**Background**

We build robot grippers for a large appliance manufacturer, which renegotiates our prices every year. The grippers lift smooth, lightly oiled steel panels indoors. Their vacuum pads wear out, so we need our own replaceable pad for the ball joint adapter already on the robots. We expect to use 20,000 pads a year.

**Goals**

- Lift a level panel of 3 kg at a vacuum of 60 kPa below atmosphere, with a safety factor of four.
- Stay on the adapter at the full suction force when the vacuum reaches 85 kPa.
- Let a fitter change the worn part at the robot with a hexagon key and bare hands.
- Keep metal off the panel when the robot touches down with 29 N.
- Cost no more than €3 per complete pad, delivered, with room for yearly reductions.

**Constraints**

- The contact area on the panel is at most 60 mm across, also with the pad pressed flat.
- The pad takes up at most 16 mm between the ball joint and the panel.
- The pad weighs at most 12 g, without the adapter's screw.
- The ball joint has a flat face 26 mm across with an M8 female thread. It tilts 15° each way against about 0.02 N m of friction, and the pad must not hinder it.
- A hollow M8 screw, supplied with the adapter, holds the pad. Its head is 20.5 mm across and 1.7 mm thick with a round rim. Its plain shank is 8.5 mm across and 4.3 mm long, and stops on the ball joint's face. The key enters from the panel's side.
- Air is drawn through the screw. The pad must leave it a clear way of at least 2.5 mm.

**Design reasoning**

**What the panel asks of the pad**

A 3 kg panel weighs 29.4 N. With a factor of four, the suction must reach 118 N. At 60 kPa that takes 117.7 / 0.06 = 1,962 mm², a circle of 50 mm. The lip may let go before the suction is used up, so I choose 54 mm, or 2,290 mm². With the skirt pressed flat, that nearly fills the 60 mm allowed. At 85 kPa this circle pulls with 0.085 × 2,290 = 195 N. That is the load for everything between the lip and the screw.

**1. One short skirt, because the ball does the tilting**

A bellows would follow a sloping panel by itself. The ball joint already gives 15° each way, and a second fold as high as this 6.5 mm skirt would bring the pad to 20.5 mm, over the 16 mm allowed. I choose a single flat skirt and a height of 14 mm.

The lip has to turn the ball. At its 28.5 mm radius, 0.02 N m needs only 0.02 / 0.0285 = 0.7 N. Nothing on the pad stands above the ball joint's face, so the tilt stays free.

**2. A rubber cup without a bonded hub**

A metal hub bonded into the rubber would hold the screw well. It would also add a bonding step to every pad, and be thrown away with every worn skirt. The price aim therefore favours a plain rubber cup, with any metal part simply pushed on.

The cup is nitrile of 50 Shore A. Silicone swells in oil, and fluorocarbon rubber resists it but costs more than this work needs.

**3. A skirt that thins towards the seal**

- The lip is 57 mm across. A flat land 1.5 mm wide surrounds the 54 mm suction circle and forms the seal.
- The outer cone rises at 21° and the inner one at 15°. The skirt is about 3 mm thick at the neck and thins steadily, so it bends first near the lip.
- The outer edge is 0.4 mm thick, because a knife edge would not fill in the mould.
- A 1 mm fillet joins the skirt to the 26 mm neck.
- Twelve radial ribs on the inner cone, each 1.2 mm wide, brace the skirt against being drawn inwards over the oil. They stand 1 mm high at their inner ends and fade out 5 mm short of the land, so that it can still lie flat.

**4. A socket that takes the screw from below**

The 20.5 mm head cannot pass an 8 mm bore, so its socket opens into the suction cone. The fitter pushes the head past a catch, which is 18 mm across as drawn and 18.2 mm after rounding. The rubber stretches by 20.5 / 18.2, or 13%. The catch's back slopes at 45°, so the head can also be pushed out again.

The socket's roof lies 9.2 mm above the lip, which leaves 4.8 mm of rubber over the head. The shank allows 4.3 mm, so tightening the screw squeezes the top by 0.5 mm, about a tenth. That seals it against the ball joint. The 8 mm bore also grips the 8.5 mm shank.

The tension is highest where the neck's wall passes the socket, between 20.5 and 26 mm. That is 201 mm², so 195 N gives 0.97 MPa. Nitrile of this hardness typically breaks at about 10 MPa, so a single pull won't tear it; repeated pulls are to be tested. The danger is that the soft top spreads and slips over the screw's head.

**5. A hoop against spreading**

A cup without a hoop is cheaper, but I estimate that it slips off at about 140 N, below the 195 N required. With a rigid ring round the top, the estimate is 280 N or more. Both figures are still to be tested.

- The ring's bore is 23 mm on a 23.4 mm rubber seat, a light squeeze.
- A bead narrows the opening to 22.3 mm. Seen along the axis, this leaves 0.9 mm a side round the screw's head for the rubber.
- The bead snaps into a groove. Its lead-in is at 37° to the axis, so it can be pushed on. Its back is at 60°, which resists the rubber pushing it off.
- A step stops the ring on the cup's shoulder, with the two tops level.
- The ring's flat top spans 23 to 26 mm, so the ball joint's face covers it and shuts the ring in.
- The ring is 28 mm across and overhangs the neck by 1 mm a side, which gives fingertips an edge to lift.

If the whole 195 N turned outwards, the hoop tension would be 195 / 2π = 31 N. Over a section of 6.4 mm² that is about 5 MPa, little for aluminium 6061-T6. Steel would be strong enough too, but a ring of 4.0 g would bring the pad to 12 g, with nothing left of the allowance, and need protection from rust.

**6. Metal kept off the panel**

The head's underside is 7.5 mm above the lip, and the suction cone ends about 4.4 mm above it. With the cone pressed flat, the head is still about 3 mm off the panel.

**Making**

- **Cup:** compression moulded from a weighed slug of nitrile in a steel mould. At 20,000 a year the mould pays, and this simple shape does not need an injection mould. The plates part at the lip's outer edge, which keeps flash off the sealing land. Grooves in the core form the ribs. The cup is peeled off its core warm, and the catch stretches over the core as it later does over the screw.
- **Lock ring:** turned from aluminium tube, tumbled and clear anodised. The outside, recess and bead lead-in are cut from one end, and the bead's back from the other. A die casting would need its own tool and still leave flash to trim on the bead.
- **Bought parts:** none in the pad. The screw and ball joint belong to the adapter. There are no cables or hoses, as air passes through the screw.

**Assembly and service**

1. Trim and wash the cup, inspect the land, and stand the cup on its lip.
2. Wet the ring with soapy water. Push it straight down, chamfer upwards, until the bead snaps in. It needs no turning to position.
3. Push the screw's head into the socket from below.
4. Tighten the screw into the ball joint until its shank stops on the face.

To change a worn cup, undo the screw, push it out and lift off the ring. Both go onto the new cup.

**Check against the brief**

| Target | Verdict |
|---|---|
| 3 kg at 60 kPa, factor four | Missed on estimate. Pressure times area gives 137 N, but without ribs the lip may slide inwards and let go at about 87 N, a factor of 3. Whether the ribs add the missing 31 N is to be tested |
| Stays on at 85 kPa | To be tested: 280 N estimated against 195 N |
| Change with key and hands | To be tested. The ring needs about 20 N wetted, but perhaps 100 N dry. If bare hands can't manage that without soapy water, the ring needs a shallower bead |
| No metal on the panel at 29 N | To be tested: about 3 mm left with the cone flat, before the rubber compresses |
| Contact within 60 mm | Met: 57 mm free, and at most 59.3 mm if the skirt's full slope lies flat |
| Height within 16 mm | Met: 14 mm |
| Mass within 12 g | Met: 10.5 g allowed for; the volumes give 6.7 × 1.2 + 0.51 × 2.7 = 9.4 g |
| Tilt of 15° each way | Met: nothing stands above the ball joint's face |
| Clear way of 2.5 mm | Met: the cup is open to 18.2 mm below the screw |
| €3 per pad | Not costed, so the room for yearly reductions is open too. Nitrile, compression moulding and the lack of a bonded hub serve it, but the cup, the turned ring, the mould's share and delivery must be priced before release |

The lip's grip is the main weak spot. On a 50 mm circle, I estimate that a plain lip lets go at about 75 N, a factor of 2.5. The 54 mm circle has 17% more area, which raises this to about 87 N and does not close the gap alone. Nor would a stiffer skirt on the 50 mm circle, as 118 N is all that 60 kPa gives there. The skirt therefore has both the 54 mm circle, for 0.06 × 2,290 = 137 N, and radial ribs on its inner cone, to keep the lip from sliding inwards and dropping a panel. How much the ribs add is not yet known. If the test shows no more than 87 N, a factor of four allows only 2.2 kg. The 3 kg goal then stays missed until higher or wider ribs close the gap. Before release, samples must hold 118 N at 60 kPa on oiled steel. The catch's resistance to tearing over repeated changes also needs a test.

design.py (build123d, millimetres) builds the pieces and their assembly, and ends with product, the parts list, where each made piece names the folder of its shop programs. Its other words: bodies: what moves as one, the first standing still; joints: a tree, each at 0 in the pose drawn; holds_by: the pair that keeps a setting, or hand, or load; stops: copies that meet at the end of a range; order: each copy with the way it comes from, and how far; show: about six seconds of the product at work; comes_out: pulls right out; part_of: the larger machine; yearly: how many are made in a year; spec: the ratings, loads, sizes and flows of such a product; tools: tool points with their payload.

FILE: design.py
"""Flat vacuum pad, 54 mm, with lock ring, for a robot's ball joint adapter."""
import math

from build123d import *


# Cup; heights count from the lip plane
lip_d = 57
lip_edge = 0.4  # a knife edge would not fill in the mould
skirt_height = 6.5  # where the outer cone meets the neck
neck_d = 26
neck_fillet = 1
height = 14
bore_d = 8
suction_d = 54  # inner edge of the flat sealing land
cavity_depth = 6  # where the inner cone, drawn on, would meet the bore
lead_in = 0.3  # on the edges that pass each other in assembly

# Ribs on the suction cone, which brace the skirt so that the lip doesn't slide inwards
rib_count = 12
rib_width = 1.2
rib_height = 1  # at the inner end; they fade out short of the land, which has to lie flat
rib_inner_d = 24  # leaves the screw's head its way in
rib_tip_d = 50  # where the underside ends, inside the rubber
rib_root = 0.3  # sunk into the skirt

# Socket for the head of the adapter's hollow M8 fixing screw, which a thumb snaps in from the suction side.
# The shank is 4.3 long and stops on the ball joint's face with the cup's top squeezed by a tenth, which seals it.
# The flange carries the pull, and the ring keeps the top from spreading off it.
# The ball joint's face is as wide as the neck: it takes the push of touch-down, and shuts the ring in.
socket_d = 20.5
socket_floor = 7.5  # the flange's underside, well clear of the work with the skirt drawn flat
socket_height = 1.7
socket_round = 0.8
mouth_d = 20  # where the socket opens into the suction cone
catch_d = 18  # keeps the screw in the cup, and stretches by a seventh over flange and mould core
catch_z = 6.7
catch_angle = 45  # of its back to the axis, so that flange and core come out again
catch_round = 0.5

# Lock ring
ring_d = 28
ring_bore = 23
ring_height = 3
ring_chamfer = 1  # across the top face
ring_chamfer_angle = 30
ring_edge = 0.2  # broken lower edges
collar_height = 2.5  # from the top to the step that stops on the cup's shoulder
neck_play = 0.4  # of the ring's rim round the neck, on the diameter
bead_entry_d = 23.8  # wider than the rubber seat, where the bead's lead-in starts
bead_proud = 0.5  # before its crest is rounded
bead_z = 1.7  # its crest above the ring's rim
bead_back_angle = 60  # to the axis; steep, so that the rubber can't push the ring off
bead_round = 0.3
ring_lift = 6  # raised clear of the neck to change the cup
squeeze = 0.4  # of the rubber seat in the ring's bore, on the diameter; much more would roll its edge under

# Rating: the level workpiece, and the vacuum that lifts it
payload_kg = 3
vacuum_kpa = 60
air_passage = 2.5  # the least that the adapter's ball stud asks of the way through the cup

socket_roof = socket_floor + socket_height
catch_top = catch_z + (socket_d - catch_d) / 2 / math.tan(math.radians(catch_angle))
mouth_z = cavity_depth * (suction_d - mouth_d) / (suction_d - bore_d)
rib_inner_z = cavity_depth * (suction_d - rib_inner_d) / (suction_d - bore_d)
rib_tip_z = cavity_depth * (suction_d - rib_tip_d) / (suction_d - bore_d)
ring_z = height - ring_height
shoulder_z = height - collar_height
seat_d = ring_bore + squeeze
recess_d = neck_d + neck_play
recess_depth = ring_height - collar_height
ring_chamfer_drop = ring_chamfer * math.tan(math.radians(ring_chamfer_angle))
bead_d = ring_bore - 2 * bead_proud
bead_top = bead_z + bead_proud / math.tan(math.radians(bead_back_angle))
groove_d = bead_d + squeeze
rated_newtons = payload_kg * 9.81

UP = (Align.CENTER, Align.CENTER, Align.MIN)


def corner(sketch, d, z):
    """The corner of a half section at diameter d and height z."""
    return sketch.vertices().sort_by_distance((d / 2, z, 0))[0]


def rim(part, d, z):
    """The circular edge of diameter d at height z."""
    circles = part.edges().filter_by(GeomType.CIRCLE)
    return min(circles, key=lambda edge: abs(edge.radius - d / 2) + abs(edge.arc_center.Z - z))


def make_cup():
    """Skirt, neck and ring seat in one rubber moulding, standing on its lip."""
    # One rib, whose underside runs out into the suction cone
    with BuildPart() as rib:
        with BuildSketch(Plane.XZ):
            Polygon((rib_inner_d / 2, rib_inner_z - rib_height), (rib_tip_d / 2, rib_tip_z + rib_root),
                    (rib_inner_d / 2, rib_inner_z + rib_root), align=None)
        extrude(amount=rib_width / 2, both=True)
    with BuildPart() as cup:
        # Skirt and neck, stepped down to the ring's seat with the groove for its bead
        with BuildSketch(Plane.XZ) as outline:
            Polygon((0, 0), (lip_d / 2, 0), (lip_d / 2, lip_edge), (neck_d / 2, skirt_height),
                    (neck_d / 2, shoulder_z), (bead_entry_d / 2, shoulder_z), (groove_d / 2, ring_z + bead_z),
                    (seat_d / 2, ring_z + bead_top), (seat_d / 2, height), (0, height), align=None)
            fillet(corner(outline, neck_d, skirt_height), neck_fillet)
            fillet(corner(outline, groove_d, ring_z + bead_z), bead_round)
        revolve(axis=Axis.Z)

        # Suction cone, and the flange's socket behind a catch that is ramped both ways
        with BuildSketch(Plane.XZ) as hollow:
            Polygon((0, 0), (suction_d / 2, 0), (mouth_d / 2, mouth_z), (catch_d / 2, catch_z),
                    (socket_d / 2, catch_top), (socket_d / 2, socket_roof), (0, socket_roof), align=None)
            fillet(corner(hollow, socket_d, socket_roof), socket_round)
            fillet([corner(hollow, mouth_d, mouth_z), corner(hollow, catch_d, catch_z),
                    corner(hollow, socket_d, catch_top)], catch_round)
        revolve(axis=Axis.Z, mode=Mode.SUBTRACT)

        # Bore for the screw's shank
        Hole(bore_d / 2)

        # Lead-ins for the ring and for the screw's shank
        fillet([rim(cup, seat_d, height), rim(cup, neck_d, shoulder_z), rim(cup, bore_d, socket_roof)], lead_in)

        # Ribs round the suction cone
        with PolarLocations(0, rib_count):
            add(rib.part)
    return cup.part


def make_lock_ring():
    """Hoops the cup's top, so that it can't spread and slip off the flange; stands on its lower rim."""
    with BuildPart() as ring:
        # Band with a stepped bore, and the bead that snaps into the cup's groove
        with BuildSketch(Plane.XZ) as band:
            Polygon((recess_d / 2, 0), (ring_d / 2, 0), (ring_d / 2, ring_height - ring_chamfer_drop),
                    (ring_d / 2 - ring_chamfer, ring_height), (ring_bore / 2, ring_height), (ring_bore / 2, bead_top),
                    (bead_d / 2, bead_z), (bead_entry_d / 2, recess_depth), (recess_d / 2, recess_depth), align=None)
            fillet([corner(band, bead_d, bead_z), corner(band, bead_entry_d, recess_depth)], bead_round)
        revolve(axis=Axis.Z)

        # The rim's edges
        chamfer([rim(ring, ring_d, 0), rim(ring, recess_d, 0)], ring_edge)
    return ring.part


if __name__ == "__main__":
    assembly = Compound(children=[
        Location((0, 0, 0)) * make_cup(),  # Cup-1
        Location((0, 0, ring_z)) * make_lock_ring(),  # Lock ring-1
    ])

# The ball joint (15 degrees each way, M8 female) and the fixing screw are the adapter, which is sold apart and left out
# The skirt flattens onto the work within the cavity's depth
# The pad has no drive and no electrics: its only supply is the vacuum that reaches it through the bore.
product = {
    "name": "Ball joint vacuum pad, 54 mm, with lock ring",
    "yearly": 20000,
    "part_of": "robot vacuum gripper with an M8 ball joint adapter",
    "pieces": {
        "Cup": {"folder": "cup", "material": "rubber NBR", "finish": "#484848 rubber"},  # black, 50 Shore A
        "Lock ring": {"folder": "lock_ring", "material": "aluminium 6061-T6", "finish": "anodised aluminium"},
    },
    "bodies": {"cup": ["Cup-1"], "ring": ["Lock ring-1"]},
    # The ring is round, and can also be turned on its seat against the rubber's grip
    "joints": [
        {"name": "lock", "type": "slide", "on": "cup", "moves": "ring", "at": [0, 0, shoulder_z], "axis": [0, 0, 1],
         "range": [0, ring_lift], "comes_out": True, "holds_by": ["Lock ring-1", "Cup-1"]},
    ],
    "stops": [{"joint": "lock", "at": 0, "between": ["Lock ring-1", "Cup-1"]}],
    "tools": [{"on": "Cup-1", "at": [0, 0, 0], "payload_kg": payload_kg}],
    "order": [
        {"put": ["Cup-1"]},
        {"put": ["Lock ring-1"], "from": [0, 0, 1], "travel": ring_lift},  # wetted with soapy water, and pushed home with both thumbs
    ],
    "show": [
        {"move": {"lock": ring_lift}, "seconds": 2},
        {"move": {"lock": collar_height}, "seconds": 2.5},
        {"move": {"lock": 0}, "seconds": 1.5},
    ],
    "spec": {
        "size": [lip_d, lip_d, height],
        "grams": 10.5,
        "flows": [{"of": "air", "bar": -vacuum_kpa / 100, "in": [0, 0, 1], "out": [0, 0, height - 1], "bore": air_passage}],
        # The work's pull, which the flange bears on the socket's roof, and the same force at touch-down on the flat top
        "loads": [{"on": "Cup-1", "newtons": round(rated_newtons), "way": [0, 0, 1], "at": [0, 0, socket_roof]},
                  {"on": "Cup-1", "newtons": round(rated_newtons), "way": [0, 0, -1], "at": [0, 0, height]}],
    },
}
